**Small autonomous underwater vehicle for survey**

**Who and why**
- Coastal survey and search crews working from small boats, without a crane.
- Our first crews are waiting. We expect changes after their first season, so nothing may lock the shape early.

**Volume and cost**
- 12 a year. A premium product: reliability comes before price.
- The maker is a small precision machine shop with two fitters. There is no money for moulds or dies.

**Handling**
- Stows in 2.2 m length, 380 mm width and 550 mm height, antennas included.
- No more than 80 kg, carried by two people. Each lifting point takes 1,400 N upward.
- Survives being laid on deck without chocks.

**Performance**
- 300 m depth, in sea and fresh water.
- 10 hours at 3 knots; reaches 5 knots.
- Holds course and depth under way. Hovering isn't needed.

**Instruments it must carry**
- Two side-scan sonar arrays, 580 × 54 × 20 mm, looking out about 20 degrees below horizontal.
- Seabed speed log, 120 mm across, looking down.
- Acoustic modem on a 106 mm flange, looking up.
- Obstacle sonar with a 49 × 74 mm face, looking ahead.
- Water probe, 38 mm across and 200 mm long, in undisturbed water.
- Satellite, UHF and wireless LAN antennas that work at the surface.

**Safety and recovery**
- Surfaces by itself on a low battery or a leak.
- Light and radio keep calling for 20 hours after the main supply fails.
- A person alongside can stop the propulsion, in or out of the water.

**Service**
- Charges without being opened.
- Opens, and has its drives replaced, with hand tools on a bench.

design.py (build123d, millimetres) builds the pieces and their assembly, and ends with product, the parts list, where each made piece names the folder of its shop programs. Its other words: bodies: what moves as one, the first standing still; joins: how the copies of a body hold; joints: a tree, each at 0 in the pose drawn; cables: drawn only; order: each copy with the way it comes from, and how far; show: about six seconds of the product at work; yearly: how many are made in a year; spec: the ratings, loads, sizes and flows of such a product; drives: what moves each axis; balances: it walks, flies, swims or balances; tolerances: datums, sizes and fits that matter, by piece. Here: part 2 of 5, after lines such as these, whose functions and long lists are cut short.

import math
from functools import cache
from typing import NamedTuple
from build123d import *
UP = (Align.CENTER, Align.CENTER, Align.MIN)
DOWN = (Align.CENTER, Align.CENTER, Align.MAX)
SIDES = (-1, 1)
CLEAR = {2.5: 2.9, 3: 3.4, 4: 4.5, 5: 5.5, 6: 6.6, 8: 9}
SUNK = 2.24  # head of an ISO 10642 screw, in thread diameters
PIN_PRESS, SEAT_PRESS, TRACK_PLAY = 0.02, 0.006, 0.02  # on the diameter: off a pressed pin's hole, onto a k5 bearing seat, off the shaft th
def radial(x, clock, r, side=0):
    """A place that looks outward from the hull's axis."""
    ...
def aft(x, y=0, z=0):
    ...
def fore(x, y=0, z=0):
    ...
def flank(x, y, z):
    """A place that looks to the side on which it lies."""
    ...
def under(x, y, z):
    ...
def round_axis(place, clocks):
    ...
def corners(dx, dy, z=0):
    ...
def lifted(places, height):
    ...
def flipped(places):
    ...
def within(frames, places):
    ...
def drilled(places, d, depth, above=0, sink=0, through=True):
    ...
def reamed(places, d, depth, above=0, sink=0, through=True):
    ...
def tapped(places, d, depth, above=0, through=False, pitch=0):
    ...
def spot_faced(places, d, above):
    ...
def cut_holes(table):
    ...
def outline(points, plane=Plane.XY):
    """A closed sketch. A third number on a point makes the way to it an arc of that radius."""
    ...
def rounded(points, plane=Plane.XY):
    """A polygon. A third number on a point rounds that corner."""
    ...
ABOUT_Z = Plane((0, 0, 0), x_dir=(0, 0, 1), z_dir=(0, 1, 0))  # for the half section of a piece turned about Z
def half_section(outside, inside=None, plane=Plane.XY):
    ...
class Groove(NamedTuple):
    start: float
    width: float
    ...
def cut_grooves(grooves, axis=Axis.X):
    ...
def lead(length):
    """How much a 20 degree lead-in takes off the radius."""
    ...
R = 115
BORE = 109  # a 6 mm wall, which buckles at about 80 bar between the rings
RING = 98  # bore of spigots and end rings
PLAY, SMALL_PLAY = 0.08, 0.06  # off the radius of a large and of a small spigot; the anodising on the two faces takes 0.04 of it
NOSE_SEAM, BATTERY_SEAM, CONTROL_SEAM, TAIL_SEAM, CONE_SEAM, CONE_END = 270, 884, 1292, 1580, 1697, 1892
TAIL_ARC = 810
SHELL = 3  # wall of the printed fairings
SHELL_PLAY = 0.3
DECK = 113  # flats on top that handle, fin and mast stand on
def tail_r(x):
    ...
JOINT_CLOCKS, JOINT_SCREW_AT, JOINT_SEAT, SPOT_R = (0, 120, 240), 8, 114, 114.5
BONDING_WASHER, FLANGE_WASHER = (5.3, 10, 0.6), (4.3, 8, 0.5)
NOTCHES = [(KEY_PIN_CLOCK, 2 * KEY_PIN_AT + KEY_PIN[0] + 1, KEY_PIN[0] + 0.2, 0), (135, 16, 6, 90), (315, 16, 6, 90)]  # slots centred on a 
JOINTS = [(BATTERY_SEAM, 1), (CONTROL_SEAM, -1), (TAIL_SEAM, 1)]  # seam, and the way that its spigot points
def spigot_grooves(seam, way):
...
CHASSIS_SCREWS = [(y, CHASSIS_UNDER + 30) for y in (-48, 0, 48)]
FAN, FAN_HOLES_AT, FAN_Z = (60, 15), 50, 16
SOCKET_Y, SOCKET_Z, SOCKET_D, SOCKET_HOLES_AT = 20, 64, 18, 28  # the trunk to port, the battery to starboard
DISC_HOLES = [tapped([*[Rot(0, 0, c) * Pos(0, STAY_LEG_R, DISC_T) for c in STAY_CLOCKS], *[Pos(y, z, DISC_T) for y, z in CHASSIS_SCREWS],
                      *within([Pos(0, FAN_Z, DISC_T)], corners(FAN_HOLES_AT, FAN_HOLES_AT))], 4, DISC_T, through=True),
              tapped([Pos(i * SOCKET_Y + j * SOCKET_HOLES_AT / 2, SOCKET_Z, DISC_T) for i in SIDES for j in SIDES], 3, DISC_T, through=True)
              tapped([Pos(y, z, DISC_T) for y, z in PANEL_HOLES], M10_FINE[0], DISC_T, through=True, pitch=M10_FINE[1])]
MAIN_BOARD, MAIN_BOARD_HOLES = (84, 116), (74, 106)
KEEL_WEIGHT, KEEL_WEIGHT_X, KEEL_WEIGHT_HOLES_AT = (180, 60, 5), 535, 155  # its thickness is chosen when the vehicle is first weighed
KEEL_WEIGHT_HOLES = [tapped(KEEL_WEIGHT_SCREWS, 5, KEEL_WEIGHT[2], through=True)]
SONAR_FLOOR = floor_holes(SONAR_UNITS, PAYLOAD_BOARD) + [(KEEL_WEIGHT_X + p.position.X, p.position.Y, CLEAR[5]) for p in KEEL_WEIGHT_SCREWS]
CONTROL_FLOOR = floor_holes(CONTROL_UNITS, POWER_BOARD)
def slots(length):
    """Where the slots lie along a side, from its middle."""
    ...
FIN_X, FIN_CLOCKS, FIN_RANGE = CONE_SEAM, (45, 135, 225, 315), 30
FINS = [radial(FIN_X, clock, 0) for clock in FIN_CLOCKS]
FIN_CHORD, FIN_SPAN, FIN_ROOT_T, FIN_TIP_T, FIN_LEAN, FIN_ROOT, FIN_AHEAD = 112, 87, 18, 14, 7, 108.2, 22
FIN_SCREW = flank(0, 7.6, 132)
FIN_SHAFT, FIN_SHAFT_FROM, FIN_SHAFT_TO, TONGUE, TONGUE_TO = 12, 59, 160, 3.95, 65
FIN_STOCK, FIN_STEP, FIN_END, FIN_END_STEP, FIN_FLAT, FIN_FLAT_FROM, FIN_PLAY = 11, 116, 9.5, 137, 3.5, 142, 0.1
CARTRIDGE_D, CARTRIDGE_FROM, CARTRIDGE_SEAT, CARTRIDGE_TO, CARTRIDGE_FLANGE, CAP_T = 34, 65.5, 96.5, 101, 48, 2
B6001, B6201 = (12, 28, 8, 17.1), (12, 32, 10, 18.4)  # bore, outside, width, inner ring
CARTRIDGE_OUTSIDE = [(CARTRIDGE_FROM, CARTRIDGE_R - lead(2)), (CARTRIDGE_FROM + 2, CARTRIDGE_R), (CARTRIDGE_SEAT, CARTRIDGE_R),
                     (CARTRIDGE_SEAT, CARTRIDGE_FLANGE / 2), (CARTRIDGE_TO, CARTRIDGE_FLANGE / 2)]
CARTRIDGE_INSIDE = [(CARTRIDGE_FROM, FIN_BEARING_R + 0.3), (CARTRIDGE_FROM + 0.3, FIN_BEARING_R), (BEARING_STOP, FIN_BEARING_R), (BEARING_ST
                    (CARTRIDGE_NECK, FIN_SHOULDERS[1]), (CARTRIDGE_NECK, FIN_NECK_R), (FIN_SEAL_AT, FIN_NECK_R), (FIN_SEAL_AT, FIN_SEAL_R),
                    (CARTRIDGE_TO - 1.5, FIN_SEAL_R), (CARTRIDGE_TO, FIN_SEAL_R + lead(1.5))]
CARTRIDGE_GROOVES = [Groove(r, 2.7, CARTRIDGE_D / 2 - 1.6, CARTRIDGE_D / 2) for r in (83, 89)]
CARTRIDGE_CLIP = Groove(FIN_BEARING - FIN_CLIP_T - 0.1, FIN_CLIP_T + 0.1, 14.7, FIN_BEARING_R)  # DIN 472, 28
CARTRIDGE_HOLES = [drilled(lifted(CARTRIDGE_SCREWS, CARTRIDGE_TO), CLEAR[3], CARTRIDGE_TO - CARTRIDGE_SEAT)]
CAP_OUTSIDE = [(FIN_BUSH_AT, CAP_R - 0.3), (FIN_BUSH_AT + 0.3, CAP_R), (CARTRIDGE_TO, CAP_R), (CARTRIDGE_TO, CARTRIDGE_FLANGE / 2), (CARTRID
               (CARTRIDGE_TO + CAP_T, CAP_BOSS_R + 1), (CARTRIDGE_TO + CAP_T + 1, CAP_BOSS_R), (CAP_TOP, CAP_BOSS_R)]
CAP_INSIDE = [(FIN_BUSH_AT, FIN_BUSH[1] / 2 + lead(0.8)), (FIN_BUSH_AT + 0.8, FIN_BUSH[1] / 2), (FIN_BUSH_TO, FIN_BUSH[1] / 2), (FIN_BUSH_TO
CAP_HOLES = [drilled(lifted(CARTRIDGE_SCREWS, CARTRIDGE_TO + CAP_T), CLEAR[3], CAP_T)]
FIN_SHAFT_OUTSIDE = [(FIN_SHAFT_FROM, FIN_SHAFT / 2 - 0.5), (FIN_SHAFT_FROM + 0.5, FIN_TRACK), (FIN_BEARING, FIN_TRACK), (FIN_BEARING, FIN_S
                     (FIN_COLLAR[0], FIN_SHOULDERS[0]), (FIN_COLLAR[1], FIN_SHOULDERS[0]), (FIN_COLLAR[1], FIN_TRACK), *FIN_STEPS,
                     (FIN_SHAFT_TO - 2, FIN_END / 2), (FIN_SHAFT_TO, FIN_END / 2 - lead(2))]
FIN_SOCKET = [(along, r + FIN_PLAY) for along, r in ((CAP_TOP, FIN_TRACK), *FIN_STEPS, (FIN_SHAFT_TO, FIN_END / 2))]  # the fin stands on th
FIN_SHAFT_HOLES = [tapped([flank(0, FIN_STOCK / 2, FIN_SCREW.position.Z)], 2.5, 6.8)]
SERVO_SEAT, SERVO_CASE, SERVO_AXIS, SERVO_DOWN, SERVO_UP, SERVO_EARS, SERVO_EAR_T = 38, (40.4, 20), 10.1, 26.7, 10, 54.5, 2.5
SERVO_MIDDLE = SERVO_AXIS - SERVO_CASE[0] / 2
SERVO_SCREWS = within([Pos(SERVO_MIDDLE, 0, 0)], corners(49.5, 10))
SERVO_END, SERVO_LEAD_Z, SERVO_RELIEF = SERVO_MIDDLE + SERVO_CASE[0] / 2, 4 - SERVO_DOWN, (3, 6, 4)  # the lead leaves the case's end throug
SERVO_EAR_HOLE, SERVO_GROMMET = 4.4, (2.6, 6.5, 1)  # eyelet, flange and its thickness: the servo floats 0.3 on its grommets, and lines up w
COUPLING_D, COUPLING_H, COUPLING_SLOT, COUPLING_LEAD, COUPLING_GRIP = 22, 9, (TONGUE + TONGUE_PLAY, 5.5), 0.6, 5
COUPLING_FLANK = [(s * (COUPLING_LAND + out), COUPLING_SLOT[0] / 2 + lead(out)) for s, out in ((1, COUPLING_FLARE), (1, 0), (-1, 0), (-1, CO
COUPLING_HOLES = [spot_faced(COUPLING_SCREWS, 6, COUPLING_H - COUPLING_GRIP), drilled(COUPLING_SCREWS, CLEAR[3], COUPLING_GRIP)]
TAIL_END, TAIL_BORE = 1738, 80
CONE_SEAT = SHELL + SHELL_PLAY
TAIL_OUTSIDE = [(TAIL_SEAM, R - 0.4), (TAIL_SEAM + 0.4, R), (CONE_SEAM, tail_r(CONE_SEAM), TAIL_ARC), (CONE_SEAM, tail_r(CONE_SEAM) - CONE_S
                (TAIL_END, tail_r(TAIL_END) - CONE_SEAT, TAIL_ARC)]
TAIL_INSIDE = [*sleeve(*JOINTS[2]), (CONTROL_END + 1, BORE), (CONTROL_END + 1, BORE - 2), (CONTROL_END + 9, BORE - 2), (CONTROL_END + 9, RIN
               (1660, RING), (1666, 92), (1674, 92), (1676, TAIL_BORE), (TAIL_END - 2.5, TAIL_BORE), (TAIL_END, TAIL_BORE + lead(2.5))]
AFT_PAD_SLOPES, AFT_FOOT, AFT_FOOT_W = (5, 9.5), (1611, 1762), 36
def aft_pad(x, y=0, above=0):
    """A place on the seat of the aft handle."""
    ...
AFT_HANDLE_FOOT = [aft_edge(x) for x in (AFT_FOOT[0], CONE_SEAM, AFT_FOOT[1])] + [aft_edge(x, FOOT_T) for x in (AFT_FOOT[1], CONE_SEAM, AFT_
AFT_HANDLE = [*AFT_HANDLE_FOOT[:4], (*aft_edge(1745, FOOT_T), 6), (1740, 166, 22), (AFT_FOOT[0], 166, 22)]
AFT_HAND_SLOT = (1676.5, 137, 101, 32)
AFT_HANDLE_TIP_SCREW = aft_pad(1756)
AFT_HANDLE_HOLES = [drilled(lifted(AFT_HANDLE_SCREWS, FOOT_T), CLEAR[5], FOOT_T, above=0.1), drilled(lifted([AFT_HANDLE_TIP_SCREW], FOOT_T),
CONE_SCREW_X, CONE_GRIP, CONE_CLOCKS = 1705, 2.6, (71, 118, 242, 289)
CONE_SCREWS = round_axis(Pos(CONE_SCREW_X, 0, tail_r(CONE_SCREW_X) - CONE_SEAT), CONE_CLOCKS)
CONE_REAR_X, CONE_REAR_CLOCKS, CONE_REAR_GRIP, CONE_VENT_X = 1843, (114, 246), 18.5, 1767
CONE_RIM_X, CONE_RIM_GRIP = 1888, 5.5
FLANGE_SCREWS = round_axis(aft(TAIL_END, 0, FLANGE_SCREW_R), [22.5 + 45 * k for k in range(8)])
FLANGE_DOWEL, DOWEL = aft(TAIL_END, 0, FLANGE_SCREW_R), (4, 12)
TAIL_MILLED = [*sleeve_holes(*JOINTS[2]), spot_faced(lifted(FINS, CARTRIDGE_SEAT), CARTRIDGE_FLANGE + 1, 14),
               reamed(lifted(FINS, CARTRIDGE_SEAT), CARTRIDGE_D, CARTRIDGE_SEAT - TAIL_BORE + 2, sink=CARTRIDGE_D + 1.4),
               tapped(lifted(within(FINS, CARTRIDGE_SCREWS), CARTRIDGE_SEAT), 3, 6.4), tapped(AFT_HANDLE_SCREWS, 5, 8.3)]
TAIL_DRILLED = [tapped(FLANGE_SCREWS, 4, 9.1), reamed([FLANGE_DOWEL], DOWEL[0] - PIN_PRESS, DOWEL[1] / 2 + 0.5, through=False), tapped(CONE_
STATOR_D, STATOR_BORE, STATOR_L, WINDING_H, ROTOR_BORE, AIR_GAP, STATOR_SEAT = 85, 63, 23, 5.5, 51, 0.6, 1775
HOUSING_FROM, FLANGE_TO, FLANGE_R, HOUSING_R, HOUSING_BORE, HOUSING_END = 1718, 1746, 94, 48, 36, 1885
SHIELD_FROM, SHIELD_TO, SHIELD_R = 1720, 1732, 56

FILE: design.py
HOUSING_OUTSIDE = [(HOUSING_FROM, TAIL_BORE - PLAY - lead(2)), (HOUSING_FROM + 2, TAIL_BORE - PLAY), (TAIL_END, TAIL_BORE - PLAY), (TAIL_END, FLANGE_R),
                   (FLANGE_TO - 1, FLANGE_R), (FLANGE_TO, FLANGE_R - 1), (FLANGE_TO, HOUSING_R + 6), (FLANGE_TO + 6, HOUSING_R), (HOUSING_END, HOUSING_R)]
HOUSING_INSIDE = [(HOUSING_FROM, 70), (SHIELD_TO - 5, 70), (SHIELD_TO - 5, SHIELD_R + 0.5), (SHIELD_TO - 4.5, SHIELD_R), (SHIELD_TO, SHIELD_R),
                  (SHIELD_TO, STATOR_D / 2 + 0.5), (SHIELD_TO + 0.5, STATOR_D / 2 + 0.03), (STATOR_SEAT, STATOR_D / 2 + 0.03), (STATOR_SEAT, 41.3), (1830, 41.3),
                  (1835, HOUSING_BORE), (HOUSING_END - 16, HOUSING_BORE), (HOUSING_END - 13.25, HOUSING_BORE + 1), (HOUSING_END, HOUSING_BORE + 1)]
HOUSING_GROOVES = [Groove(x, 4, TAIL_BORE - 2.4, TAIL_BORE) for x in (1722.5, 1729.5)]
SHIELD_SCREWS = round_axis(fore(SHIELD_TO, 0, 49.5), FIN_CLOCKS)
END_CONE_SINK = 5  # the fairing's pads pass over the screw heads
END_CONE_SCREWS = round_axis(Pos(HOUSING_END - 6.5, 0, HOUSING_R - END_CONE_SINK), (0, 90, 180, 270))
CONE_REAR_SCREWS = round_axis(Pos(CONE_REAR_X, 0, HOUSING_R), CONE_REAR_CLOCKS)
CONE_RIM_SCREWS = round_axis(Pos(CONE_RIM_X, 0, HOUSING_R), JOINT_CLOCKS)
TAIL_ANODE = aft(FLANGE_TO, 0, -72)
HOUSING_MILLED = [tapped(SHIELD_SCREWS, 4, 9.1), drilled(flipped(FLANGE_SCREWS), CLEAR[4], FLANGE_TO - TAIL_END),
                  reamed(flipped([FLANGE_DOWEL]), DOWEL[0] + 0.05, FLANGE_TO - TAIL_END),
                  spot_faced(END_CONE_SCREWS, FLANGE_WASHER[1] + 1, END_CONE_SINK), drilled(END_CONE_SCREWS, CLEAR[4], 7)]
HOUSING_DRILLED = [tapped(CONE_REAR_SCREWS, 4, 7.8), tapped([TAIL_ANODE], 6, 11.6)]

FRONT_BEARING_X = SHIELD_TO - B6001[2]
SHIELD_OUTSIDE = [(SHIELD_FROM, SHIELD_R - 0.03), (SHIELD_TO - 0.5, SHIELD_R - 0.03), (SHIELD_TO, SHIELD_R - 0.53)]
SHIELD_INSIDE = [(SHIELD_FROM, 11), (FRONT_BEARING_X - 0.5, 11), (FRONT_BEARING_X - 0.5, B6001[1] / 2), (SHIELD_TO - 0.5, B6001[1] / 2), (SHIELD_TO, B6001[1] / 2 + 0.5)]
CORE_FROM, CORE_BORE, CORE_CORNER, CORE_CLOCK = 1657, 56, 8, FIN_CLOCKS[0]
CORE = Rot(CORE_CLOCK, 0, 0)  # the core's flats look at the fins
CORE_L, CORE_HALF = SHIELD_FROM - CORE_FROM, SERVO_SEAT - SERVO_GROMMET[2]
CORE_SCREWS = [fore(CORE_FROM, i * 28.5, j * 28.5) for i in SIDES for j in SIDES]
CORE_DOWELS = [aft(SHIELD_FROM, s * 33, s * 17) for s in SIDES]
CORE_FACES = [radial(FIN_X, clock, CORE_HALF) for clock in (0, 90, 180, 270)]
CORE_WINDOW = (SERVO_CASE[0] + 1.6, SERVO_CASE[1] + 1.6, 3)
# Two notches at the window's aft end, between the ear screws, let the strain relief and the lead through the wall: middle, length, width, corner
CORE_NOTCHES = [(SERVO_END - 1, 0, 9, SERVO_RELIEF[1] + 0.8, 2), (SERVO_END + 3, 0, 14, 5, 2)]
CORE_HOLES = [drilled(CORE_SCREWS, CLEAR[5], CORE_L), reamed(CORE_DOWELS, DOWEL[0] + 0.05, DOWEL[1] / 2 + 1, through=False),
              tapped(within(CORE_FACES, SERVO_SCREWS), 2.5, 6.2)]
LEAD_WAY_R = 21.5
SHIELD_DRAIN = Rot(200, 0, 0) * fore(SHIELD_FROM, 0, 44)  # what passes the shaft seals runs on to the leak board
SHIELD_HOLES = [drilled(lifted(SHIELD_SCREWS, SHIELD_TO - SHIELD_FROM), CLEAR[4], SHIELD_TO - SHIELD_FROM),
                tapped(within([CORE], lifted(CORE_SCREWS, -CORE_L)), 5, SHIELD_TO - SHIELD_FROM, through=True),
                reamed(within([CORE], flipped(CORE_DOWELS)), DOWEL[0] - PIN_PRESS, DOWEL[1] / 2 + 0.5, through=False),
                drilled(round_axis(fore(SHIELD_FROM, 0, LEAD_WAY_R), (0, 90, 180, 270)) + [SHIELD_DRAIN], 9, SHIELD_TO - SHIELD_FROM)]

DRIVE_PLATE, DRIVE_PLATE_T, DRIVE_PLATE_BORE = CORE * fore(CORE_FROM), 5, 54
DRIVE_PLATE_HALF, DRIVE_PLATE_CORNER = FIN_SHAFT_FROM - 1, 25  # it passes between the four tongues
DRIVE, DRIVE_AT, DRIVE_HOLES = (47, 30, 17), Pos(0, -42, DRIVE_PLATE_T), (40, 23)
CONVERTER, CONVERTER_AT, CONVERTER_HOLES = (58, 25, 12), Pos(0, 45.5, DRIVE_PLATE_T), (50, 17)
TAIL_BOARD, TAIL_BOARD_HOLES, TAIL_BOARD_EYE, TAIL_POST = (110, 60), (100, 36), 16, 20
TAIL_PLUGS = {"supply": (14, 23), "signals": (-34, 23), "drive": (14, -23), "leak": (32, -23), "servo 1": (-4, 17), "servo 2": (20, 0), "servo 3": (-4, -17), "servo 4": (-20, 0)}
LEAK_SCREWS = [Pos(s * LEAK_HOLES_AT / 2, 0, BOARD_T) for s in SIDES]
DRIVE_PLATE_HOLES = [tapped([*within([DRIVE_AT], corners(*DRIVE_HOLES)), *within([CONVERTER_AT], corners(*CONVERTER_HOLES)), *corners(*TAIL_BOARD_HOLES, DRIVE_PLATE_T)],
                            3, DRIVE_PLATE_T, through=True)]

END_CONE_FROM, END_CONE_TO, END_CONE_TIP = 1850, 1929, 30.5
# Two shaft seals in tandem, each on a shoulder of its own and each good for the full depth, with a chamber of grease between them
THRUST_X, SEAL, OUTER_SEAL, SEAL_SPACER_L, SEAL_PLATE_R, SEAL_PLATE_T = 1888, (12, 22, 7), (12, 26, 7), 6, 23, 3
SEAL_NECK_R, GREASE_R = 6.25, 9
SEAL_PLATE_X = END_CONE_TO - SEAL_PLATE_T
OUTER_SEAL_X = SEAL_PLATE_X - OUTER_SEAL[2]
SEAL_SPACER_X = OUTER_SEAL_X - SEAL_SPACER_L
SEAL_X = SEAL_SPACER_X - SEAL[2]
END_CONE_R = HOUSING_BORE - SMALL_PLAY
END_CONE_OUTSIDE = [(END_CONE_FROM, END_CONE_R - lead(2)), (END_CONE_FROM + 2, END_CONE_R), (HOUSING_END - 14, END_CONE_R), (HOUSING_END - 12, HOUSING_BORE + 0.9),
                    (HOUSING_END, HOUSING_BORE + 0.9), (HOUSING_END, HOUSING_R), (CONE_END, HOUSING_R), (END_CONE_TO, END_CONE_TIP)]
END_CONE_INSIDE = [(END_CONE_FROM, B6201[1] / 2 + 0.8), (END_CONE_FROM + 0.5, B6201[1] / 2 + 0.3), (THRUST_X - 2, B6201[1] / 2 + 0.3), (THRUST_X - 1, B6201[1] / 2),
                   (THRUST_X + B6201[2], B6201[1] / 2), (THRUST_X + B6201[2], 13.5), (SEAL_X - 5, 13.5), (SEAL_X - 5, SEAL_NECK_R), (SEAL_X, SEAL_NECK_R), (SEAL_X, SEAL[1] / 2),
                   (SEAL_SPACER_X - 0.8, SEAL[1] / 2), (SEAL_SPACER_X, SEAL[1] / 2 + 0.3), (SEAL_SPACER_X, OUTER_SEAL[1] / 2), (SEAL_PLATE_X - 0.8, OUTER_SEAL[1] / 2),
                   (SEAL_PLATE_X, OUTER_SEAL[1] / 2 + 0.3), (SEAL_PLATE_X, SEAL_PLATE_R + 0.2), (END_CONE_TO, SEAL_PLATE_R + 0.2)]
SEAL_SPACER_OUTSIDE = [(x, OUTER_SEAL[1] / 2 - 0.1) for x in (SEAL_SPACER_X, OUTER_SEAL_X)]
SEAL_SPACER_INSIDE = [(SEAL_SPACER_X, GREASE_R), (OUTER_SEAL_X - 3, GREASE_R), (OUTER_SEAL_X - 3, SEAL_NECK_R), (OUTER_SEAL_X, SEAL_NECK_R)]
END_CONE_GROOVES = [Groove(x, 4, HOUSING_BORE - 2.4, HOUSING_BORE) for x in (1854.5, 1861.5)]
RETAINER_T, RETAINER_R = 4, 30
RETAINER_SCREWS = round_axis(fore(END_CONE_FROM, 0, 24), FIN_CLOCKS)
SEAL_PLATE_SCREWS = round_axis(aft(SEAL_PLATE_X, 0, 18), JOINT_CLOCKS)
END_CONE_HOLES = [tapped(RETAINER_SCREWS, 4, 9.1), tapped(SEAL_PLATE_SCREWS, 3, 7.9)]
END_CONE_DRILLED = [tapped(lifted(END_CONE_SCREWS, HOUSING_BORE + 0.9 - (HOUSING_R - END_CONE_SINK)), 4, 10.6), tapped(CONE_RIM_SCREWS, 3, 7.3)]
RETAINER_OUTSIDE = [(END_CONE_FROM - RETAINER_T, RETAINER_R), (END_CONE_FROM, RETAINER_R), (END_CONE_FROM, B6201[1] / 2 - 0.1),
                    (THRUST_X - 0.5, B6201[1] / 2 - 0.1), (THRUST_X, B6201[1] / 2 - 0.6)]
RETAINER_INSIDE = [(END_CONE_FROM - RETAINER_T, 13), (THRUST_X, 13)]
RETAINER_HOLES = [drilled(lifted(RETAINER_SCREWS, RETAINER_T), CLEAR[4], RETAINER_T)]
SEAL_PLATE_OUTSIDE, SEAL_PLATE_INSIDE = ([(SEAL_PLATE_X, r), (END_CONE_TO, r)] for r in (SEAL_PLATE_R, SEAL_NECK_R))  # its narrow gap keeps grit out
SEAL_PLATE_HOLES = [drilled(lifted(SEAL_PLATE_SCREWS, SEAL_PLATE_T), CLEAR[3], SEAL_PLATE_T, sink=SUNK * 3)]

HUB_FROM, HUB_TO, HUB_BORE = STATOR_SEAT - STATOR_L - 2, STATOR_SEAT + 5, 14
HUB_OUTSIDE = [(HUB_FROM, ROTOR_BORE / 2 - 0.52), (HUB_FROM + 0.5, ROTOR_BORE / 2 - 0.02), (STATOR_SEAT + 2, ROTOR_BORE / 2 - 0.02), (STATOR_SEAT + 2, 28), (HUB_TO, 28)]
HUB_INSIDE = [(HUB_FROM, HUB_BORE / 2), (HUB_TO - 0.6, HUB_BORE / 2), (HUB_TO, HUB_BORE / 2 + 0.6)]
HUB_HOLES = [drilled(round_axis(fore(HUB_FROM, 0, 17), FIN_CLOCKS), 9, HUB_TO - HUB_FROM)]
KEY, KEY_FLOOR, KEYWAY_TO = (20, 5, 5), 4, 9.3  # DIN 6885 A 5 x 5 x 20
KEY_X = (HUB_FROM + HUB_TO) / 2
PROP_FROM, PROP_TO, PROP_R, PROP_PITCH, PROP_BLADES, PROP_CLOCK = 1931, 1967, 110, 150, 3, 157
PROP_HUB = [(PROP_FROM, 29), (PROP_TO, 14, 55)]
PROP_SECTIONS = [(12, 30, 10), (30, 38, 9), (50, 48, 7), (70, 57, 5.5), (85, 55, 4.2), (97, 45, 3.2), (105, 30, 2.4), (PROP_R, 10, 1.8)]  # radius, chord, thickness
PROP_MIDDLE, PROP_RAKE = 1947, 7
DRIVE_PIN, DRIVE_PIN_X = (4, 30), 1935  # it slips through the shaft, and the hub's slot shuts it in
SHAFT_FROM, SHAFT_END, SHAFT_THREAD = FRONT_BEARING_X - 3, 1980, 8
# The seal track is hard chromed and polished. Behind it the shaft steps down, so that the lips pass the pin's hole without touching it
CHROME, PROP_SHAFT, SHAFT_STEP = 0.025, 10, 1928
SHAFT_SEAT, SHAFT_TRACK, THRUST_TO = (B6201[0] + SEAT_PRESS) / 2, (B6201[0] - TRACK_PLAY) / 2 - CHROME, THRUST_X + B6201[2]
# The nut draws its washer against the shaft's shoulder, so the nylon hub isn't crushed.
SHAFT_OUTSIDE = [(SHAFT_FROM, 5.5), (SHAFT_FROM + 0.5, SHAFT_SEAT), (SHIELD_TO, SHAFT_SEAT), (SHIELD_TO, HUB_BORE / 2 - 0.01), (HUB_TO, HUB_BORE / 2 - 0.01), (HUB_TO, 8.5),
                 (THRUST_X, 8.5), (THRUST_X, SHAFT_SEAT), (THRUST_TO, SHAFT_SEAT), (THRUST_TO, SHAFT_TRACK), (SHAFT_STEP, SHAFT_TRACK), (PROP_FROM, PROP_SHAFT / 2),
                 (PROP_TO - 0.3, PROP_SHAFT / 2), (PROP_TO, PROP_SHAFT / 2 - 0.3), (PROP_TO, SHAFT_THREAD / 2), (SHAFT_END - 0.8, SHAFT_THREAD / 2), (SHAFT_END, SHAFT_THREAD / 2 - 0.8)]
SHAFT_GROOVES = [Groove(FRONT_BEARING_X - 1.1, 1.1, 5.75, 6), Groove(HUB_FROM - 1.1, 1.1, 6.7, 7), Groove(THRUST_TO, 1.1, 5.75, 6),
                 Groove(PROP_TO, 2.5, 3.1, SHAFT_THREAD / 2)]
SHAFT_HOLES = [drilled([Pos(DRIVE_PIN_X, 0, PROP_SHAFT / 2)], DRIVE_PIN[0] + 0.1, PROP_SHAFT)]

# ---------------------------------------------------------------- faces of bought units

START_STUB, START_HEX, START_GRIP, START_FLUTES = (8, 12), 5, (9, 14), 8  # the key goes onto a stub: across, to; its grip: radius, to
START_LUG = (2.5, 5.6, 9.25)  # the stub's two lugs, which hold the key: across, reach from the stub's axis, height
SHANK, PENETRATOR_H, START_PLUG_H, STUD, ANODE_GRIP, MODEM_COLLAR_TOP = 11, 12, 23, 9, 6, 145
PANEL_SOCKET_H, WET_SOCKET, WET_PLUG, COAX, COAX_PLUG = 8, (11, 20), (7, 32), (6, STUD + 8), (STUD + 1, 26)  # a socket's nose: across, to; a plug: from, to
BACKUP, BACKUP_FLANGE, MODULE_BASE = (72, 40, 45), 3, 4
TERMINALS = [Pos(0, s * TERMINAL_Y, CELL[2] + TERMINAL_H) for s in SIDES]
LUG_REACH, LUG_HIGH = 12, 14
BMS_AT = Pos(STACK_END - BMS[0] / 2, 0, BMS_Z - BMS[2] / 2)
BMS_SOCKETS = {"minus": (-44, -26), "charge": (-19, -26), "plus": (6, -26), "main": (-44, SOCKET_Y)}
BMS_SENSE = [fore(-BMS[0] / 2, s * 22, BMS[2] / 2) for s in SIDES]
BMS_LEAK = flank(30, BMS[1] / 2, BMS[2] / 2)
BMS_TAPS = [aft(BMS[0] / 2, y, BMS[2] / 2) for y, z in BMS_SCREWS]
SOCKET_BACK, SOCKET_FRONT, PLUG_END = 14, 15, 30
SOCKET_SCREWS = [Pos(s * SOCKET_HOLES_AT / 2, 0, 3) for s in SIDES]
ARRAY_TAPS = lifted(ARRAY_SCREWS, R + 0.2 - RAIL_TOP)
OBSTACLE_TAPS = lifted(OBSTACLE_SCREWS, -FRAME_LEG)
PROBE_TAPS = lifted(PROBE_SCREWS, -8 - PROBE_Z)
GNSS_TAPS = [under(s * GNSS_SCREWS_AT / 2, 0, 0) for s in SIDES]


# ---------------------------------------------------------------- made pieces: pressure hull

def cut_flats(flats):
    for start, end, clock, r in flats:
        with Locations(radial((start + end) / 2, clock, r)):
            Box(end - start, 60, 5, align=UP, mode=Mode.SUBTRACT)


def notch_outline(seam, clock, length, width, turn):
    with BuildSketch(Plane(radial(seam, clock, BORE))) as notch:
        RectangleRounded(length, width, 2, rotation=turn)
    return notch.sketch


def cut_notches(*seams):
    for seam in seams:
        for notch in NOTCHES:
            extrude(notch_outline(seam, *notch), R - BORE + 1, mode=Mode.SUBTRACT)


def make_front_bulkhead():
    with BuildPart() as bulkhead:
        revolve(half_section(BULKHEAD_OUTSIDE, BULKHEAD_INSIDE), Axis.X)
        cut_grooves(BULKHEAD_GROOVES)
        cut_holes(BULKHEAD_HOLES)
    return bulkhead.part


def make_sonar_hull():
    with BuildPart() as hull:
        revolve(half_section(SONAR_OUTSIDE, SONAR_INSIDE), Axis.X)
        cut_grooves(spigot_grooves(*JOINTS[0]))
        cut_flats(SONAR_FLATS)
        cut_holes(SONAR_MILLED + SONAR_DRILLED)
    return hull.part


def make_battery_hull():
    with BuildPart() as hull:
        revolve(half_section(BATTERY_OUTSIDE, BATTERY_INSIDE), Axis.X)
        cut_notches(BATTERY_SEAM, CONTROL_SEAM)
        cut_holes(BATTERY_HULL_HOLES)
    return hull.part


def make_control_hull():
    with BuildPart() as hull:
        revolve(half_section(CONTROL_OUTSIDE, CONTROL_INSIDE), Axis.X)
        cut_grooves(spigot_grooves(*JOINTS[1]) + spigot_grooves(*JOINTS[2]))
        cut_flats(CONTROL_FLATS)
        cut_holes(CONTROL_MILLED + CONTROL_DRILLED)
    return hull.part


def make_tail_hull():
    with BuildPart() as hull:
        revolve(half_section(TAIL_OUTSIDE, TAIL_INSIDE), Axis.X)
        with Locations(aft_pad(AFT_FOOT[0] - 1)):  # seat of the aft handle
            Box(CONE_SEAM - AFT_FOOT[0] + 4, 70, 6, align=(Align.MIN, Align.CENTER, Align.MIN), mode=Mode.SUBTRACT)
        cut_notches(TAIL_SEAM)
        cut_holes(TAIL_MILLED + TAIL_DRILLED)
    return hull.part


def make_motor_housing():
    with BuildPart() as housing:
        revolve(half_section(HOUSING_OUTSIDE, HOUSING_INSIDE), Axis.X)
        cut_grooves(HOUSING_GROOVES)
        cut_holes(HOUSING_MILLED + HOUSING_DRILLED)
    return housing.part


def make_end_cone():
    with BuildPart() as cone:
        revolve(half_section(END_CONE_OUTSIDE, END_CONE_INSIDE), Axis.X)
        cut_grooves(END_CONE_GROOVES)
        cut_holes(END_CONE_HOLES + END_CONE_DRILLED)
    return cone.part


# ---------------------------------------------------------------- made pieces: flooded fairings

def nose_section(wall, end):
    with BuildSketch() as section:
        with Locations((NOSE_LENGTH, NOSE_FLAT)):
            Ellipse(NOSE_LENGTH - wall, R - NOSE_FLAT - wall)
            Rectangle(NOSE_LENGTH, R, align=(Align.MAX, Align.MIN), mode=Mode.INTERSECT)
        Polygon((wall, 0), (end, 0), (end, R - wall), (NOSE_LENGTH, R - wall), (NOSE_LENGTH, NOSE_FLAT), (wall, NOSE_FLAT), align=None)
    return section.sketch


def make_nose():
    pad = (HANDLE_FOOT[0] + 2, NOSE_LENGTH - 2)
    with BuildPart() as nose:
        revolve(nose_section(0, NOSE_SEAM), Axis.X)
        revolve(nose_section(SHELL, NOSE_SEAM + 1), Axis.X, mode=Mode.SUBTRACT)
        with Locations((sum(pad) / 2, 0, FRAME_TOP)):  # the handle is screwed to the frame through this pad
            Box(pad[1] - pad[0], FOOT_W - 1, DECK - FRAME_TOP, align=UP)
        cut_flats([(HANDLE_TOE, NOSE_SEAM + 1, 0, DECK)])
        with BuildSketch(Plane.YZ):
            RectangleRounded(*WINDOW, 2)
        extrude(amount=2 * SHELL, both=True, mode=Mode.SUBTRACT)
        cut_holes([drilled([Pos(NOSE_VENT_X, 0, R)], NOSE_VENT_D, 35), drilled([radial(x, 180, R) for x in NOSE_DRAINS], 8, 20, above=1), drilled(NOSE_BLEEDS, 3, 2 * SHELL),
                   drilled(HANDLE_NOSE_SCREWS, CLEAR[5], DECK - FRAME_TOP), drilled(lifted(NOSE_SCREWS, CONE_SEAT), CLEAR[4], 2 * SHELL),
                   spot_faced(lifted(NOSE_SCREWS, SHELL), 8.5, 1)])
    return nose.part


def tail_section(wall):
    return half_section([(CONE_SEAM, tail_r(CONE_SEAM) - wall), (CONE_END, tail_r(CONE_END) - wall, TAIL_ARC)])


def make_tail_fairing():
    with BuildPart() as room:
        revolve(tail_section(SHELL), Axis.X)
        with Locations(*CONE_REAR_SCREWS):  # posts down to the motor housing
            Cylinder(6, 30, align=UP, mode=Mode.SUBTRACT)
        with Locations(*lifted(CONE_RIM_SCREWS, 0.1)):  # pads on the end cone
            Box(12, 10, 15, align=UP, mode=Mode.SUBTRACT)
        with Locations(AFT_HANDLE_TIP_SCREW * Pos(0, 0, -12)):
            Cylinder(4.5, 20, align=UP, mode=Mode.SUBTRACT)
    with BuildPart() as fairing:
        revolve(tail_section(0), Axis.X)
        add(room.part, mode=Mode.SUBTRACT)
        with Locations(aft_pad(CONE_SEAM + 0.01) * Pos(-2, 0, 0)):  # seat of the aft handle
            Box(AFT_FOOT[1] - CONE_SEAM + 6, 70, 6, align=(Align.MIN, Align.CENTER, Align.MIN), mode=Mode.SUBTRACT)
        cut_holes([drilled(lifted(FINS, R), CARTRIDGE_FLANGE + 2, R - CARTRIDGE_SEAT),
                   drilled(lifted(CONE_SCREWS, CONE_GRIP), CLEAR[4], 4), spot_faced(lifted(CONE_SCREWS, CONE_GRIP), 8.5, 3),
                   drilled(lifted(CONE_REAR_SCREWS, CONE_REAR_GRIP), CLEAR[4], CONE_REAR_GRIP), spot_faced(lifted(CONE_REAR_SCREWS, CONE_REAR_GRIP), 8, 8),
                   drilled(lifted(CONE_RIM_SCREWS, CONE_RIM_GRIP), CLEAR[3], CONE_RIM_GRIP), spot_faced(lifted(CONE_RIM_SCREWS, CONE_RIM_GRIP), 6.2, 4),
                   drilled([AFT_HANDLE_TIP_SCREW], 2.8, 13, above=1), drilled(round_axis(Pos(CONE_VENT_X, 0, R), (0, 180)), 6, 30)])
    return fairing.part


def foil_plan(start, nose, stations, end, wall=0, plane=Plane.XY):
    """Plan of mast or pod: an elliptic nose up to the first station, a fair run aft and a round tail."""
    widest = stations[0][1] - wall
    tail = (stations[-1][0], stations[-1][1] - wall)
    with BuildSketch(plane) as plan:
        with BuildLine():
            front = Spline((start + wall, 0), (start + nose, widest * 0.86), (stations[0][0], widest), tangents=((0, 1), (1, 0)))
            side = Spline(*[(x, half - wall) for x, half in stations], tangents=((1, 0), (stations[-1][0] - stations[-2][0], stations[-1][1] - stations[-2][1])))
            back = Spline(tail, (end - wall, 0), tangents=(side % 1, (0, -1)))
            mirror([front, side, back], Plane.XZ)
        make_face()
    return plan.sketch


def mast_body(wall):
    top = MAST_TOP - wall
    side = [(MAST_FROM - 1, RING), (MAST_TO + 1, RING), (MAST_TO + 1, MAST_SLOPE[1] - wall), (MAST_SLOPE[0], top, MAST_KNEE), (MAST_FROM - 1, top)]
    with BuildPart() as body:
        loft([foil_plan(MAST_FROM + rake, 28, MAST_PLAN, MAST_TO, wall, Plane.XY.offset(z)) for rake, z in ((0, 105 - wall), (MAST_RAKE, top + 1))], ruled=True)
        extrude(rounded(side, Plane.XZ), 40, both=True, mode=Mode.INTERSECT)
        if not wall:
            roof = [edge for face in body.faces() if face.normal_at().Z > 0.5 for edge in face.edges()]
            fillet([edge for edge in roof if roof.count(edge) == 1], MAST_EDGE)
    return body.part


def make_mast_fairing():
    seats = lifted(MAST_SCREWS, MAST_GRIP)
    with BuildPart() as room:
        add(mast_body(SHELL))
        with Locations(*lifted(MAST_SCREWS, 0.1)):  # bosses that reach in to the frame
            Cylinder(6.5, 20, align=UP, mode=Mode.SUBTRACT)
    with BuildPart() as mast:
        add(mast_body(0))
        add(room.part, mode=Mode.SUBTRACT)
        with Locations(aft(MAST_FROM - 5)):
            Cylinder(R + SHELL_PLAY, MAST_TO - MAST_FROM + 10, align=UP, mode=Mode.SUBTRACT)
        cut_holes([drilled(seats, CLEAR[4], MAST_GRIP), spot_faced(seats, 7.6, 20), drilled([MAST_BLEED], 6, SHELL), drilled([MAST_KEY_HOLE], 10.5, 30),
                   drilled([Pos(x, 0, MAST_TOP) for x in (GNSS_X, WIFI_X, UHF_X)], 8.5, SHELL),
                   drilled([Pos(GNSS_X + s * GNSS_SCREWS_AT / 2, 0, MAST_TOP) for s in SIDES], CLEAR[4], SHELL)])
    return mast.part


def pod_body(wall):
    """The pod's outside, or the room so far inside it. Its floor rises a little toward the tail."""
    rise = math.degrees(math.atan(POD_RISE / (POD_TO - POD_FROM)))
    floor = Pos(POD_FROM + POD_EDGE - 2, 0, POD_BOTTOM + wall) * Rot(0, -rise, 0)
    with BuildPart() as body:
        extrude(foil_plan(POD_FROM, 22, POD_PLAN, POD_TO, wall, Plane.XY.offset(POD_BOTTOM - 5)), 105 + wall)
        split(bisect_by=Plane(floor))
        fillet(body.faces().sort_by(Axis.Z)[0].edges(), POD_EDGE - wall - 2)
    return body.part

def make_pod():
    seats = lifted(POD_SCREWS, POD_GRIP)
    x, z, high, wide = POD_SLOT
    with BuildPart() as room:
        add(pod_body(SHELL + 1))
        with Locations(*lifted(POD_SCREWS, 0.1)):  # bosses that reach in to the keel
            Cylinder(6.5, 25, align=UP, mode=Mode.SUBTRACT)
    with BuildPart() as shell:
        add(pod_body(0))
        add(room.part, mode=Mode.SUBTRACT)
        with Locations(aft(POD_FROM - 5)):
            Cylinder(R + SHELL_PLAY, POD_TO - POD_FROM + 10, align=UP, mode=Mode.SUBTRACT)
        with Locations(aft(CRADLE_FROM - 0.5)):
            Cylinder(R + CRADLE_T + SHELL_PLAY, CRADLE_TO - CRADLE_FROM + 1, align=UP, mode=Mode.SUBTRACT)
        with BuildSketch(Plane.XZ):  # outlets for the water that the probe has seen
            with Locations((x, z)):
                SlotOverall(high, wide, rotation=90)
        extrude(amount=POD_HALF + 1, both=True, mode=Mode.SUBTRACT)
        cut_holes([drilled([fore(POD_FROM, 0, PROBE_Z)], POD_EYE, 20, above=1), drilled([under(POD_DRAIN_X, 0, POD_BOTTOM)], 6, 8),
                   drilled(POD_TAIL_DRAINS, 4, POD_HALF), drilled(seats, CLEAR[4], POD_GRIP), spot_faced(seats, 8, 15)])
    with BuildPart() as pod:
        with Locations(POD_ON_BED):
            add(shell.part)
    return pod.part


def make_pod_cradle():
    wing = (R + CRADLE_T) * math.cos(math.radians(180 - CRADLE_CLOCK))
    lugs = lifted(STRAP_SCREWS, -STRAP_T - STRAP_GAP)
    keel = [(CRADLE_FROM, KEEL_BOTTOM), (KEEL_STEP[0], KEEL_BOTTOM), KEEL_STEP, (KEEL_TO, KEEL_STEP[1]), (KEEL_TO, -RING), (CRADLE_FROM, -RING)]
    with BuildPart() as cradle:
        with Locations(aft(CRADLE_FROM)):
            Cylinder(R + CRADLE_T, CRADLE_TO - CRADLE_FROM, align=UP)
        split(bisect_by=Plane.XY.offset(-wing + 2), keep=Keep.BOTTOM)
        extrude(outline(keel, Plane.XZ), KEEL_HALF, both=True)
        for x in STRAP_X:
            for s in SIDES:  # lugs that the straps are drawn toward
                face = -s * (STRAP_TAB_AT + STRAP_T + STRAP_GAP)
                lug = [(face, R - 6), (face, R + LUG[1]), (face - s * (INSERT[1] + 4), R + LUG[1]), (face - s * (LUG[2] + 8), R - 6)]
                extrude(outline(lug, Plane(Rot(s * STRAP_WRAP, 0, 0) * aft(x))), LUG[0] / 2, both=True)
        with Locations(aft(CRADLE_FROM - 5)):
            Cylinder(R, KEEL_TO - CRADLE_FROM + 10, align=UP, mode=Mode.SUBTRACT)
        cut_holes([drilled(POD_SCREWS + lugs, *INSERT), drilled(POD_SCREWS, CLEAR[4], KEEL_HALF), drilled(lugs, CLEAR[4], INSERT[1] + 3),
                   drilled(PROBE_SCREWS, CLEAR[5], 8), spot_faced(PROBE_SCREWS, 10, 30),
                   drilled(AFT_WEIGHT_SCREWS, *WEIGHT_INSERT), drilled(AFT_WEIGHT_SCREWS, CLEAR[5], -KEEL_STEP[1] - RING)])
    return cradle.part


def make_pod_strap():
    """About the hull's axis, in the middle of its width."""
    mid, bend = R - STRAP_PULL + STRAP_T / 2, STRAP_BEND + STRAP_T / 2
    turn = Rot(0, 0, STRAP_WRAP)
    on_end = lambda along, r: (turn * Pos(-along, r)).position
    with BuildPart() as strap:
        with BuildSketch(Plane.YZ):
            with BuildLine() as path:
                RadiusArc((0, mid), on_end(0, mid), -mid)
                Line(on_end(0, mid), on_end(STRAP_FLAT, mid))
                RadiusArc(on_end(STRAP_FLAT, mid), on_end(STRAP_FLAT + bend, mid + bend), bend)
                Line(on_end(STRAP_FLAT + bend, mid + bend), on_end(STRAP_FLAT + bend, mid + bend + STRAP_TAB))
            trace(path.line, STRAP_T)
            mirror(about=Plane.YZ)
        extrude(amount=STRAP_W / 2, both=True)
        cut_holes([drilled(within([Pos(-STRAP_X[0], 0, 0)], STRAP_SCREWS[:2]), CLEAR[4], STRAP_T)])
    return strap.part


def saddle(d, seat, bore, screws):
    """A round seat on the hull's curve, about the port's axis."""
    with BuildPart() as part:
        with Locations((0, 0, seat)):
            Cylinder(d / 2, seat - 90, align=DOWN)
        Cylinder(R, 2 * d, rotation=(0, 90, 0), mode=Mode.SUBTRACT)
        cut_holes([drilled([Pos(0, 0, seat)], bore, seat - 90), drilled(lifted(screws, seat), CLEAR[4], seat - 90)])
    return part.part


def make_modem_saddle():
    return saddle(MODEM_SADDLE_D, MODEM_SEAT, NECK + 1, MODEM_SCREWS)


def make_log_saddle():
    return saddle(LOG_D + 2, LOG_SEAT, 81, LOG_SCREWS)


# ---------------------------------------------------------------- made pieces: handles and brackets

def hand_plate(profile, slot):
    x, z, length, height = slot
    with BuildSketch(Plane.XZ) as plate:
        add(rounded(profile))
        with Locations((x, z)):
            RectangleRounded(length, height, height / 2 - 2, mode=Mode.SUBTRACT)
    return plate.sketch


def grip_edges(part):
    """The edges of a handle's plate that a hand meets: its slot, on both faces."""
    faces = [face for face in part.faces().filter_by(Plane.XZ) if abs(abs(face.center().Y) - HANDLE_T / 2) < 0.01]
    return [edge for face in faces for edge in max(face.inner_wires(), key=lambda wire: wire.length).edges()]


def foot_outline(start, end):
    return [(start, DECK), (end, DECK), (end, DECK + FOOT_T), (start, DECK + FOOT_T)]


def make_forward_handle():
    with BuildPart() as handle:
        extrude(hand_plate(HANDLE, HAND_SLOT), HANDLE_T / 2, both=True)
        extrude(outline(foot_outline(*HANDLE_FOOT), Plane.XZ), FOOT_W / 2, both=True)
        fillet(grip_edges(handle), GRIP_ROUND)
        cut_holes(HANDLE_HOLES)
    return handle.part


def make_aft_handle():
    with BuildPart() as handle:
        extrude(hand_plate(AFT_HANDLE, AFT_HAND_SLOT), HANDLE_T / 2, both=True)
        extrude(outline(AFT_HANDLE_FOOT, Plane.XZ), AFT_FOOT_W / 2, both=True)
        fillet(grip_edges(handle), GRIP_ROUND)
        cut_holes(AFT_HANDLE_HOLES)
    return handle.part


def make_strobe_fin():
    with BuildPart() as fin:
        extrude(rounded(STROBE_FIN, Plane.XZ), STROBE_FIN_T / 2, both=True)
        extrude(outline(foot_outline(*STROBE_FOOT), Plane.XZ), FOOT_W / 2, both=True)
        cut_holes(STROBE_FIN_HOLES)
    return fin.part


def make_skeg():
    with BuildPart() as skeg:
        extrude(rounded(SKEG, Plane.XZ), SKEG_T / 2, both=True)
        cut_holes(SKEG_HOLES)
    return skeg.part


def make_array_rail():
    with BuildPart() as rail:
        extrude(rounded(RAIL, Plane.XY.offset(RAIL_TOP)), RAIL_TOP - BORE, dir=(0, 0, -1))
        with Locations(aft(RAIL_FROM - 1)):
            Cylinder(R, RAIL_TO - RAIL_FROM + 2, align=UP, mode=Mode.SUBTRACT)
        cut_holes(RAIL_HOLES)
    return rail.part


def make_nose_frame():
    with BuildPart() as frame:
        extrude(rounded(NOSE_FRAME, Plane.XZ), FRAME_W / 2, both=True)
        cut_holes(NOSE_FRAME_HOLES)
    return frame.part


def windows(table, plane=Plane.XY):
    with BuildSketch(plane) as sketch:
        for x, y, length, height, corner in table:
            with Locations((x, y)):
                RectangleRounded(length, height, corner)
    return sketch.sketch


def make_mast_frame():
    with BuildPart() as frame:
        extrude(rounded(MAST_FRAME, Plane.XZ), MAST_FRAME_HALF, both=True)
        extrude(windows([MAST_FRAME_WINDOW], Plane.XZ), MAST_FRAME_HALF, both=True, mode=Mode.SUBTRACT)
        cut_holes(MAST_FRAME_HOLES)
    return frame.part


def make_trim_weight():
    with BuildPart() as weight:
        with BuildSketch():
            RectangleRounded(*WEIGHT[:2], 6)
            with GridLocations(WEIGHT_HOLES_AT, 0, 2, 1):
                SlotCenterToCenter(2 * WEIGHT_SLIDE, CLEAR[5], mode=Mode.SUBTRACT)
        extrude(amount=WEIGHT[2])
    return weight.part


def make_keel_weight():
    with BuildPart() as weight:
        Box(*KEEL_WEIGHT, align=DOWN)
        cut_holes(KEEL_WEIGHT_HOLES)
    return weight.part


# ---------------------------------------------------------------- made pieces: battery and chassis

def channel(width, height, t, plane):
    """Section of a U of sheet, bent at a radius of one thickness. It stands on the sketch's x axis."""
    half = width / 2
    return rounded([(-half, height), (-half, 0, 2 * t), (half, 0, 2 * t), (half, height), (half - t, height), (half - t, t, t), (t - half, t, t), (t - half, height)], plane)


def cut_slots(length, width, heights):
    with BuildSketch(Plane.XZ) as sketch:
        with Locations(*[(x, z) for x in slots(length) for z in heights]):
            SlotOverall(*SLOT)
    extrude(sketch.sketch, width, both=True, mode=Mode.SUBTRACT)


def chassis(bay, holes):
    """A slotted channel with a flange at each end, about the middle of its underside."""
    length, middle = bay[1] - bay[0], sum(bay) / 2
    with BuildPart() as part:
        extrude(channel(CHASSIS_W, CHASSIS_H, CHASSIS_T, Plane.YZ), length / 2 - CHASSIS_NOTCH, both=True)
        cut_slots(length, CHASSIS_W, [SLOT_UP])
        extrude(channel(length, CHASSIS_H, CHASSIS_T, Plane.XZ), CHASSIS_W / 2 - CHASSIS_NOTCH, both=True)
        cut_holes([drilled([aft(length / 2, y, z - CHASSIS_UNDER) for y, z in CHASSIS_SCREWS], CLEAR[4], length)])
        cut_holes([drilled([Pos(x - middle, y, CHASSIS_T)], d, CHASSIS_T) for x, y, d in holes])
    return part.part


def make_sonar_chassis():
    return chassis(SONAR_BAY, SONAR_FLOOR)


def make_control_chassis():
    return chassis(CONTROL_BAY, CONTROL_FLOOR)


def disc_outline():
    with BuildSketch() as disc:
        Circle(DISC_R)
        for clock, width in DISC_NOTCHES:
            with Locations(Rot(0, 0, clock) * Pos(0, DISC_NOTCH_R)):
                RectangleRounded(width, R - DISC_NOTCH_R, 5, align=(Align.CENTER, Align.MIN), mode=Mode.SUBTRACT)
        with Locations((0, FAN_Z)):
            Circle(FAN[0] / 2 - 3, mode=Mode.SUBTRACT)
        with Locations(*[(s * SOCKET_Y, SOCKET_Z) for s in SIDES]):
            Circle(SOCKET_D / 2 + 0.2, mode=Mode.SUBTRACT)
    return disc.sketch


def make_chassis_disc():
    with BuildPart() as disc:
        extrude(disc_outline(), DISC_T)
        cut_holes(DISC_HOLES)
    return disc.part


def make_chassis_stay():
    with BuildPart() as stay:
        extrude(rounded(STAY, Plane.XZ), STAY_W / 2, both=True)
        cut_holes(STAY_HOLES)
    return stay.part


def end_plate_outline():
    width, floor = END_PLATE_NOTCH
    with BuildSketch() as plate:
        Circle(END_PLATE_R)
        add(windows([(0, floor + R / 2, width, R, 10)]), mode=Mode.SUBTRACT)
    return plate.sketch


def make_battery_plate():
    with BuildPart() as plate:
        extrude(end_plate_outline(), END_PLATE_T)
        cut_holes(END_PLATE_HOLES)
    return plate.part


def front_plate_outline():
    width, top = FRONT_PLATE_TAB
    with BuildSketch() as plate:
        Circle(FRONT_PLATE_R)
        with Locations((0, FRONT_PLATE_TOP)):
            Rectangle(2 * R, R, align=(Align.CENTER, Align.MIN), mode=Mode.SUBTRACT)
        add(windows([(0, 0, width, 2 * top, 10)]))
    return plate.sketch


def make_battery_front_plate():
    with BuildPart() as plate:
        extrude(front_plate_outline(), END_PLATE_T)
        cut_holes([TIE_HOLES])
    return plate.part


def make_battery_tray():
    with BuildPart() as tray:
        with Locations((STACK_MIDDLE, 0, TRAY_TOP)):
            Box(TRAY_L, TRAY_W, TRAY_TOP - CELL_FLOOR + TRAY_T, align=DOWN)
        fillet(tray.edges().filter_by(Axis.X).group_by(Axis.Z)[0], 2 * TRAY_T)
        for clock in RUNNER_CLOCKS:
            extrude(outline(RUNNER, Plane.XZ.rotated((clock, 0, 0))), RUNNER_T / 2, both=True)
        with BuildSketch(Plane.YZ.offset(STACK_FROM)):
            with Locations((0, CELL_FLOOR)):
                RectangleRounded(TRAY_W - 2 * TRAY_T, R, 1.5, align=(Align.CENTER, Align.MIN))
        extrude(amount=STACK, mode=Mode.SUBTRACT)
    return tray.part


def make_battery_cover():
    x, y, *slot = SENSE_WAY
    with BuildPart() as cover:
        extrude(outline(COVER, Plane.YZ.offset(STACK_MIDDLE)), TRAY_L / 2, both=True)
        openings = [*[(cell, 0, *CELL_VENT, 3) for cell in CELL_X], *[(x, s * y, *slot, 3) for s in SIDES]]
        extrude(windows(openings), R, mode=Mode.SUBTRACT)
        cut_holes([drilled([Pos(cell, LUG_REACH - TERMINAL_Y, HOOD_UNDER + TRAY_T) for cell in (CELL_X[0], CELL_X[-1])], 10, TRAY_T)])
    return cover.part


def make_lid_strip():
    with BuildPart() as strip:
        with BuildSketch():
            RectangleRounded(TRAY_L - 2, LID_STRIP[0], 3)
        extrude(amount=LID_STRIP[1])
    return strip.part


def make_cell_pad():
    with BuildPart() as pad:
        with BuildSketch():
            RectangleRounded(*CELL_PAD[:2], 3)
        extrude(amount=CELL_PAD[2])
    return pad.part


def make_tie_bar():
    with BuildPart() as bar:
        Cylinder(TIE_BAR_D / 2, STACK, align=UP)
        cut_holes(TIE_BAR_HOLES)
    return bar.part


def make_bus_bar():
    with BuildPart() as bar:
        with BuildSketch():
            RectangleRounded(*BUS_BAR[:2], 4)
            with GridLocations(CELL_PITCH, 0, 2, 1):
                SlotOverall(BUS_BAR_SLOT, CLEAR[5], mode=Mode.SUBTRACT)
        extrude(amount=BUS_BAR[2])
    return bar.part


def bare_board(size, holes, eye=0):
    with BuildPart() as board:
        with BuildSketch():
            Rectangle(*size)
            with Locations(*[(place.position.X, place.position.Y) for place in holes]):
                Circle(1.6, mode=Mode.SUBTRACT)
            if eye:
                Circle(eye / 2, mode=Mode.SUBTRACT)
        extrude(amount=BOARD_T)
    return board.part


def make_power_board():
    return bare_board(MAIN_BOARD, corners(*MAIN_BOARD_HOLES))


def make_payload_board():
    return bare_board(MAIN_BOARD, corners(*MAIN_BOARD_HOLES))


def make_tail_board():
    return bare_board(TAIL_BOARD, corners(*TAIL_BOARD_HOLES), TAIL_BOARD_EYE)


def make_leak_board():
    return bare_board(LEAK_BOARD, LEAK_SCREWS)


# ---------------------------------------------------------------- made pieces: fin drives

def foil(chord, thickness, plane, ahead):
    """A symmetric four-digit NACA section with a 1 mm trailing edge, `ahead` of it before the origin."""
    half = lambda u: 5 * thickness * (0.2969 * u**0.5 - 0.126 * u - 0.3516 * u**2 + 0.2843 * u**3 - 0.1036 * u**4) + 0.5 * u
    side = [(u * chord - ahead, half(u)) for u in (0.012, 0.05, 0.12, 0.2, 0.3, 0.45, 0.6, 0.8, 1)]
    with BuildSketch(plane) as section:
        with BuildLine():
            skin = Spline(*[(x, -y) for x, y in side[::-1]], (-ahead, 0), *side)
            Line(skin @ 1, skin @ 0)
        make_face()
    return section.sketch


def cut_shaft_flat(off_axis, start):
    with Locations((off_axis, 0, start)):
        Box(FIN_SHAFT, FIN_SHAFT, FIN_SHAFT_TO, align=(Align.MIN, Align.CENTER, Align.MIN), mode=Mode.SUBTRACT)


def make_fin():
    root = Plane(Pos(0, 0, FIN_ROOT) * Rot(0, FIN_LEAN, 0))
    with BuildPart() as socket:  # its D-shaped end carries the torque
        revolve(half_section(FIN_SOCKET, plane=ABOUT_Z), Axis.Z)
        cut_shaft_flat(FIN_FLAT + 0.05, FIN_FLAT_FROM + 0.5)
    with BuildPart() as fin:
        loft([foil(FIN_CHORD, FIN_ROOT_T, root, FIN_AHEAD), foil(FIN_CHORD, FIN_TIP_T, root.offset(FIN_SPAN), FIN_AHEAD)], ruled=True)
        add(socket.part, mode=Mode.SUBTRACT)
        cut_holes([drilled([Pos(0, 0, FIN_ROOT + FIN_SPAN + 2)], 4, FIN_SPAN),
                   spot_faced([FIN_SCREW], SUNK * 2.5, 2), drilled([FIN_SCREW], CLEAR[2.5], FIN_SCREW.position.Y, sink=SUNK * 2.5)])
    return fin.part


def make_fin_shaft():
    with BuildPart() as shaft:
        revolve(half_section(FIN_SHAFT_OUTSIDE, plane=ABOUT_Z), Axis.Z)
        cut_shaft_flat(FIN_FLAT, FIN_FLAT_FROM)
        with Locations(*[(0, s * (TONGUE + FIN_SHAFT) / 2, TONGUE_TO) for s in SIDES]):
            Box(2 * FIN_SHAFT, FIN_SHAFT, TONGUE_TO, align=DOWN, mode=Mode.SUBTRACT)
        cut_holes(FIN_SHAFT_HOLES)
    return shaft.part


def make_fin_cartridge():
    with BuildPart() as body:
        revolve(half_section(CARTRIDGE_OUTSIDE, CARTRIDGE_INSIDE, ABOUT_Z), Axis.Z)
        cut_grooves([*CARTRIDGE_GROOVES, CARTRIDGE_CLIP], Axis.Z)
        cut_holes(CARTRIDGE_HOLES)
    return body.part


def make_seal_cap():
    with BuildPart() as cap:
        revolve(half_section(CAP_OUTSIDE, CAP_INSIDE, ABOUT_Z), Axis.Z)
        cut_holes(CAP_HOLES)
    return cap.part


def make_coupling():
    mouth = COUPLING_SLOT[0] / 2 + COUPLING_LEAD
    with BuildPart() as coupling:
        Cylinder(COUPLING_D / 2, COUPLING_H, align=UP)
        with BuildSketch(Plane.XY.offset(COUPLING_H)):
            Polygon(*COUPLING_FLANK, *[(-x, -y) for x, y in COUPLING_FLANK], align=None)
        extrude(amount=-COUPLING_SLOT[1], mode=Mode.SUBTRACT)
        extrude(outline([(-mouth, COUPLING_H), (0, COUPLING_H - mouth), (mouth, COUPLING_H)], Plane.YZ), COUPLING_D, both=True, mode=Mode.SUBTRACT)
        cut_holes(COUPLING_HOLES)
    return coupling.part


def make_servo_core():
    with BuildPart() as core:
        with BuildSketch(Plane.YZ.offset(CORE_FROM)):
            RectangleRounded(2 * CORE_HALF, 2 * CORE_HALF, CORE_CORNER)
            Circle(CORE_BORE / 2, mode=Mode.SUBTRACT)
        extrude(amount=CORE_L)
        for face in CORE_FACES:
            extrude(windows([(SERVO_MIDDLE, 0, *CORE_WINDOW), *CORE_NOTCHES], Plane(face)), -CORE_HALF / 2, mode=Mode.SUBTRACT)
        cut_holes(CORE_HOLES)
    return core.part


def drive_plate_outline():
    with BuildSketch() as plate:
        RectangleRounded(2 * DRIVE_PLATE_HALF, 2 * DRIVE_PLATE_HALF, DRIVE_PLATE_CORNER)
        Circle(DRIVE_PLATE_BORE / 2, mode=Mode.SUBTRACT)
        with Locations(*[(place.position.Y, place.position.Z) for place in CORE_SCREWS]):
            Circle(CLEAR[5] / 2, mode=Mode.SUBTRACT)
    return plate.sketch


def make_drive_plate():
    with BuildPart() as plate:
        extrude(drive_plate_outline(), DRIVE_PLATE_T)
        cut_holes(DRIVE_PLATE_HOLES)
    return plate.part


# ---------------------------------------------------------------- made pieces: propeller drive

def make_end_shield():
    with BuildPart() as shield:
        revolve(half_section(SHIELD_OUTSIDE, SHIELD_INSIDE), Axis.X)
        cut_holes(SHIELD_HOLES)
    return shield.part


def make_bearing_retainer():
    with BuildPart() as retainer:
        revolve(half_section(RETAINER_OUTSIDE, RETAINER_INSIDE), Axis.X)
        cut_holes(RETAINER_HOLES)
    return retainer.part


def make_seal_spacer():
    with BuildPart() as spacer:
        revolve(half_section(SEAL_SPACER_OUTSIDE, SEAL_SPACER_INSIDE), Axis.X)
    return spacer.part


def make_seal_plate():
    with BuildPart() as plate:
        revolve(half_section(SEAL_PLATE_OUTSIDE, SEAL_PLATE_INSIDE), Axis.X)
        cut_holes(SEAL_PLATE_HOLES)
    return plate.part

def make_propeller_shaft():
    with BuildPart() as shaft:
        revolve(half_section(SHAFT_OUTSIDE), Axis.X)
        cut_grooves(SHAFT_GROOVES)
        with BuildSketch(Plane.XY.offset(KEY_FLOOR)):
            with Locations((KEY_X, 0)):
                SlotOverall(*KEY[:2])
        extrude(amount=KEY[2], mode=Mode.SUBTRACT)
        cut_holes(SHAFT_HOLES)
    return shaft.part


def make_rotor_hub():
    with BuildPart() as hub:
        revolve(half_section(HUB_OUTSIDE, HUB_INSIDE), Axis.X)
        with Locations((KEY_X, 0, 0)):
            Box(HUB_TO - HUB_FROM, KEY[1], KEYWAY_TO, align=UP, mode=Mode.SUBTRACT)
        cut_holes(HUB_HOLES)
    return hub.part


def blade_plane(r):
    """The plane of a blade section of a right-handed propeller, its x axis from leading to trailing edge."""
    pitch_angle = math.degrees(math.atan2(PROP_PITCH, 2 * math.pi * r))
    return Plane(Pos(PROP_MIDDLE + r * math.tan(math.radians(PROP_RAKE)), 0, r) * Rot(0, 0, pitch_angle - 90))


def make_propeller():
    with BuildPart() as blade:
        loft([foil(chord, thickness, blade_plane(r), chord / 2) for r, chord, thickness in PROP_SECTIONS])
    with BuildPart() as propeller:
        revolve(half_section(PROP_HUB), Axis.X)
        with Locations(*round_axis(Pos(), [360 * k / PROP_BLADES for k in range(PROP_BLADES)])):
            add(blade.part)
        with BuildSketch(Plane.XY):  # slot for the drive pin
            with Locations((PROP_FROM, 0)):
                SlotOverall(2 * (DRIVE_PIN_X - PROP_FROM) + DRIVE_PIN[0], DRIVE_PIN[0] + 0.2)
        extrude(amount=DRIVE_PIN[1] / 2 + 0.5, both=True, mode=Mode.SUBTRACT)
        cut_holes([drilled([fore(PROP_FROM)], PROP_SHAFT + 0.2, PROP_TO - PROP_FROM)])
    return propeller.part


# ---------------------------------------------------------------- standard parts

KEY_SIZE = {2.5: 2, 3: 2.5, 4: 3, 5: 4, 6: 5}
CAP_HEAD = {2.5: 4.5, 3: 5.5, 4: 7, 5: 8.5, 6: 10}


def cut_hexagon(across, top, depth):
    with BuildSketch(Plane.XY.offset(top)) as hexagon:
        RegularPolygon(across / 2, 6, major_radius=False)
    extrude(hexagon.sketch, -depth, mode=Mode.SUBTRACT)


def hexagon(across, z=0):
    with BuildSketch(Plane.XY.offset(z)) as sketch:
        RegularPolygon(across / 2, 6, major_radius=False)
    return sketch.sketch


def turned(outside, inside=None):
    """A plain round part about Z."""
    with BuildPart() as part:
        revolve(half_section(outside, inside, ABOUT_Z), Axis.Z)
    return part.part
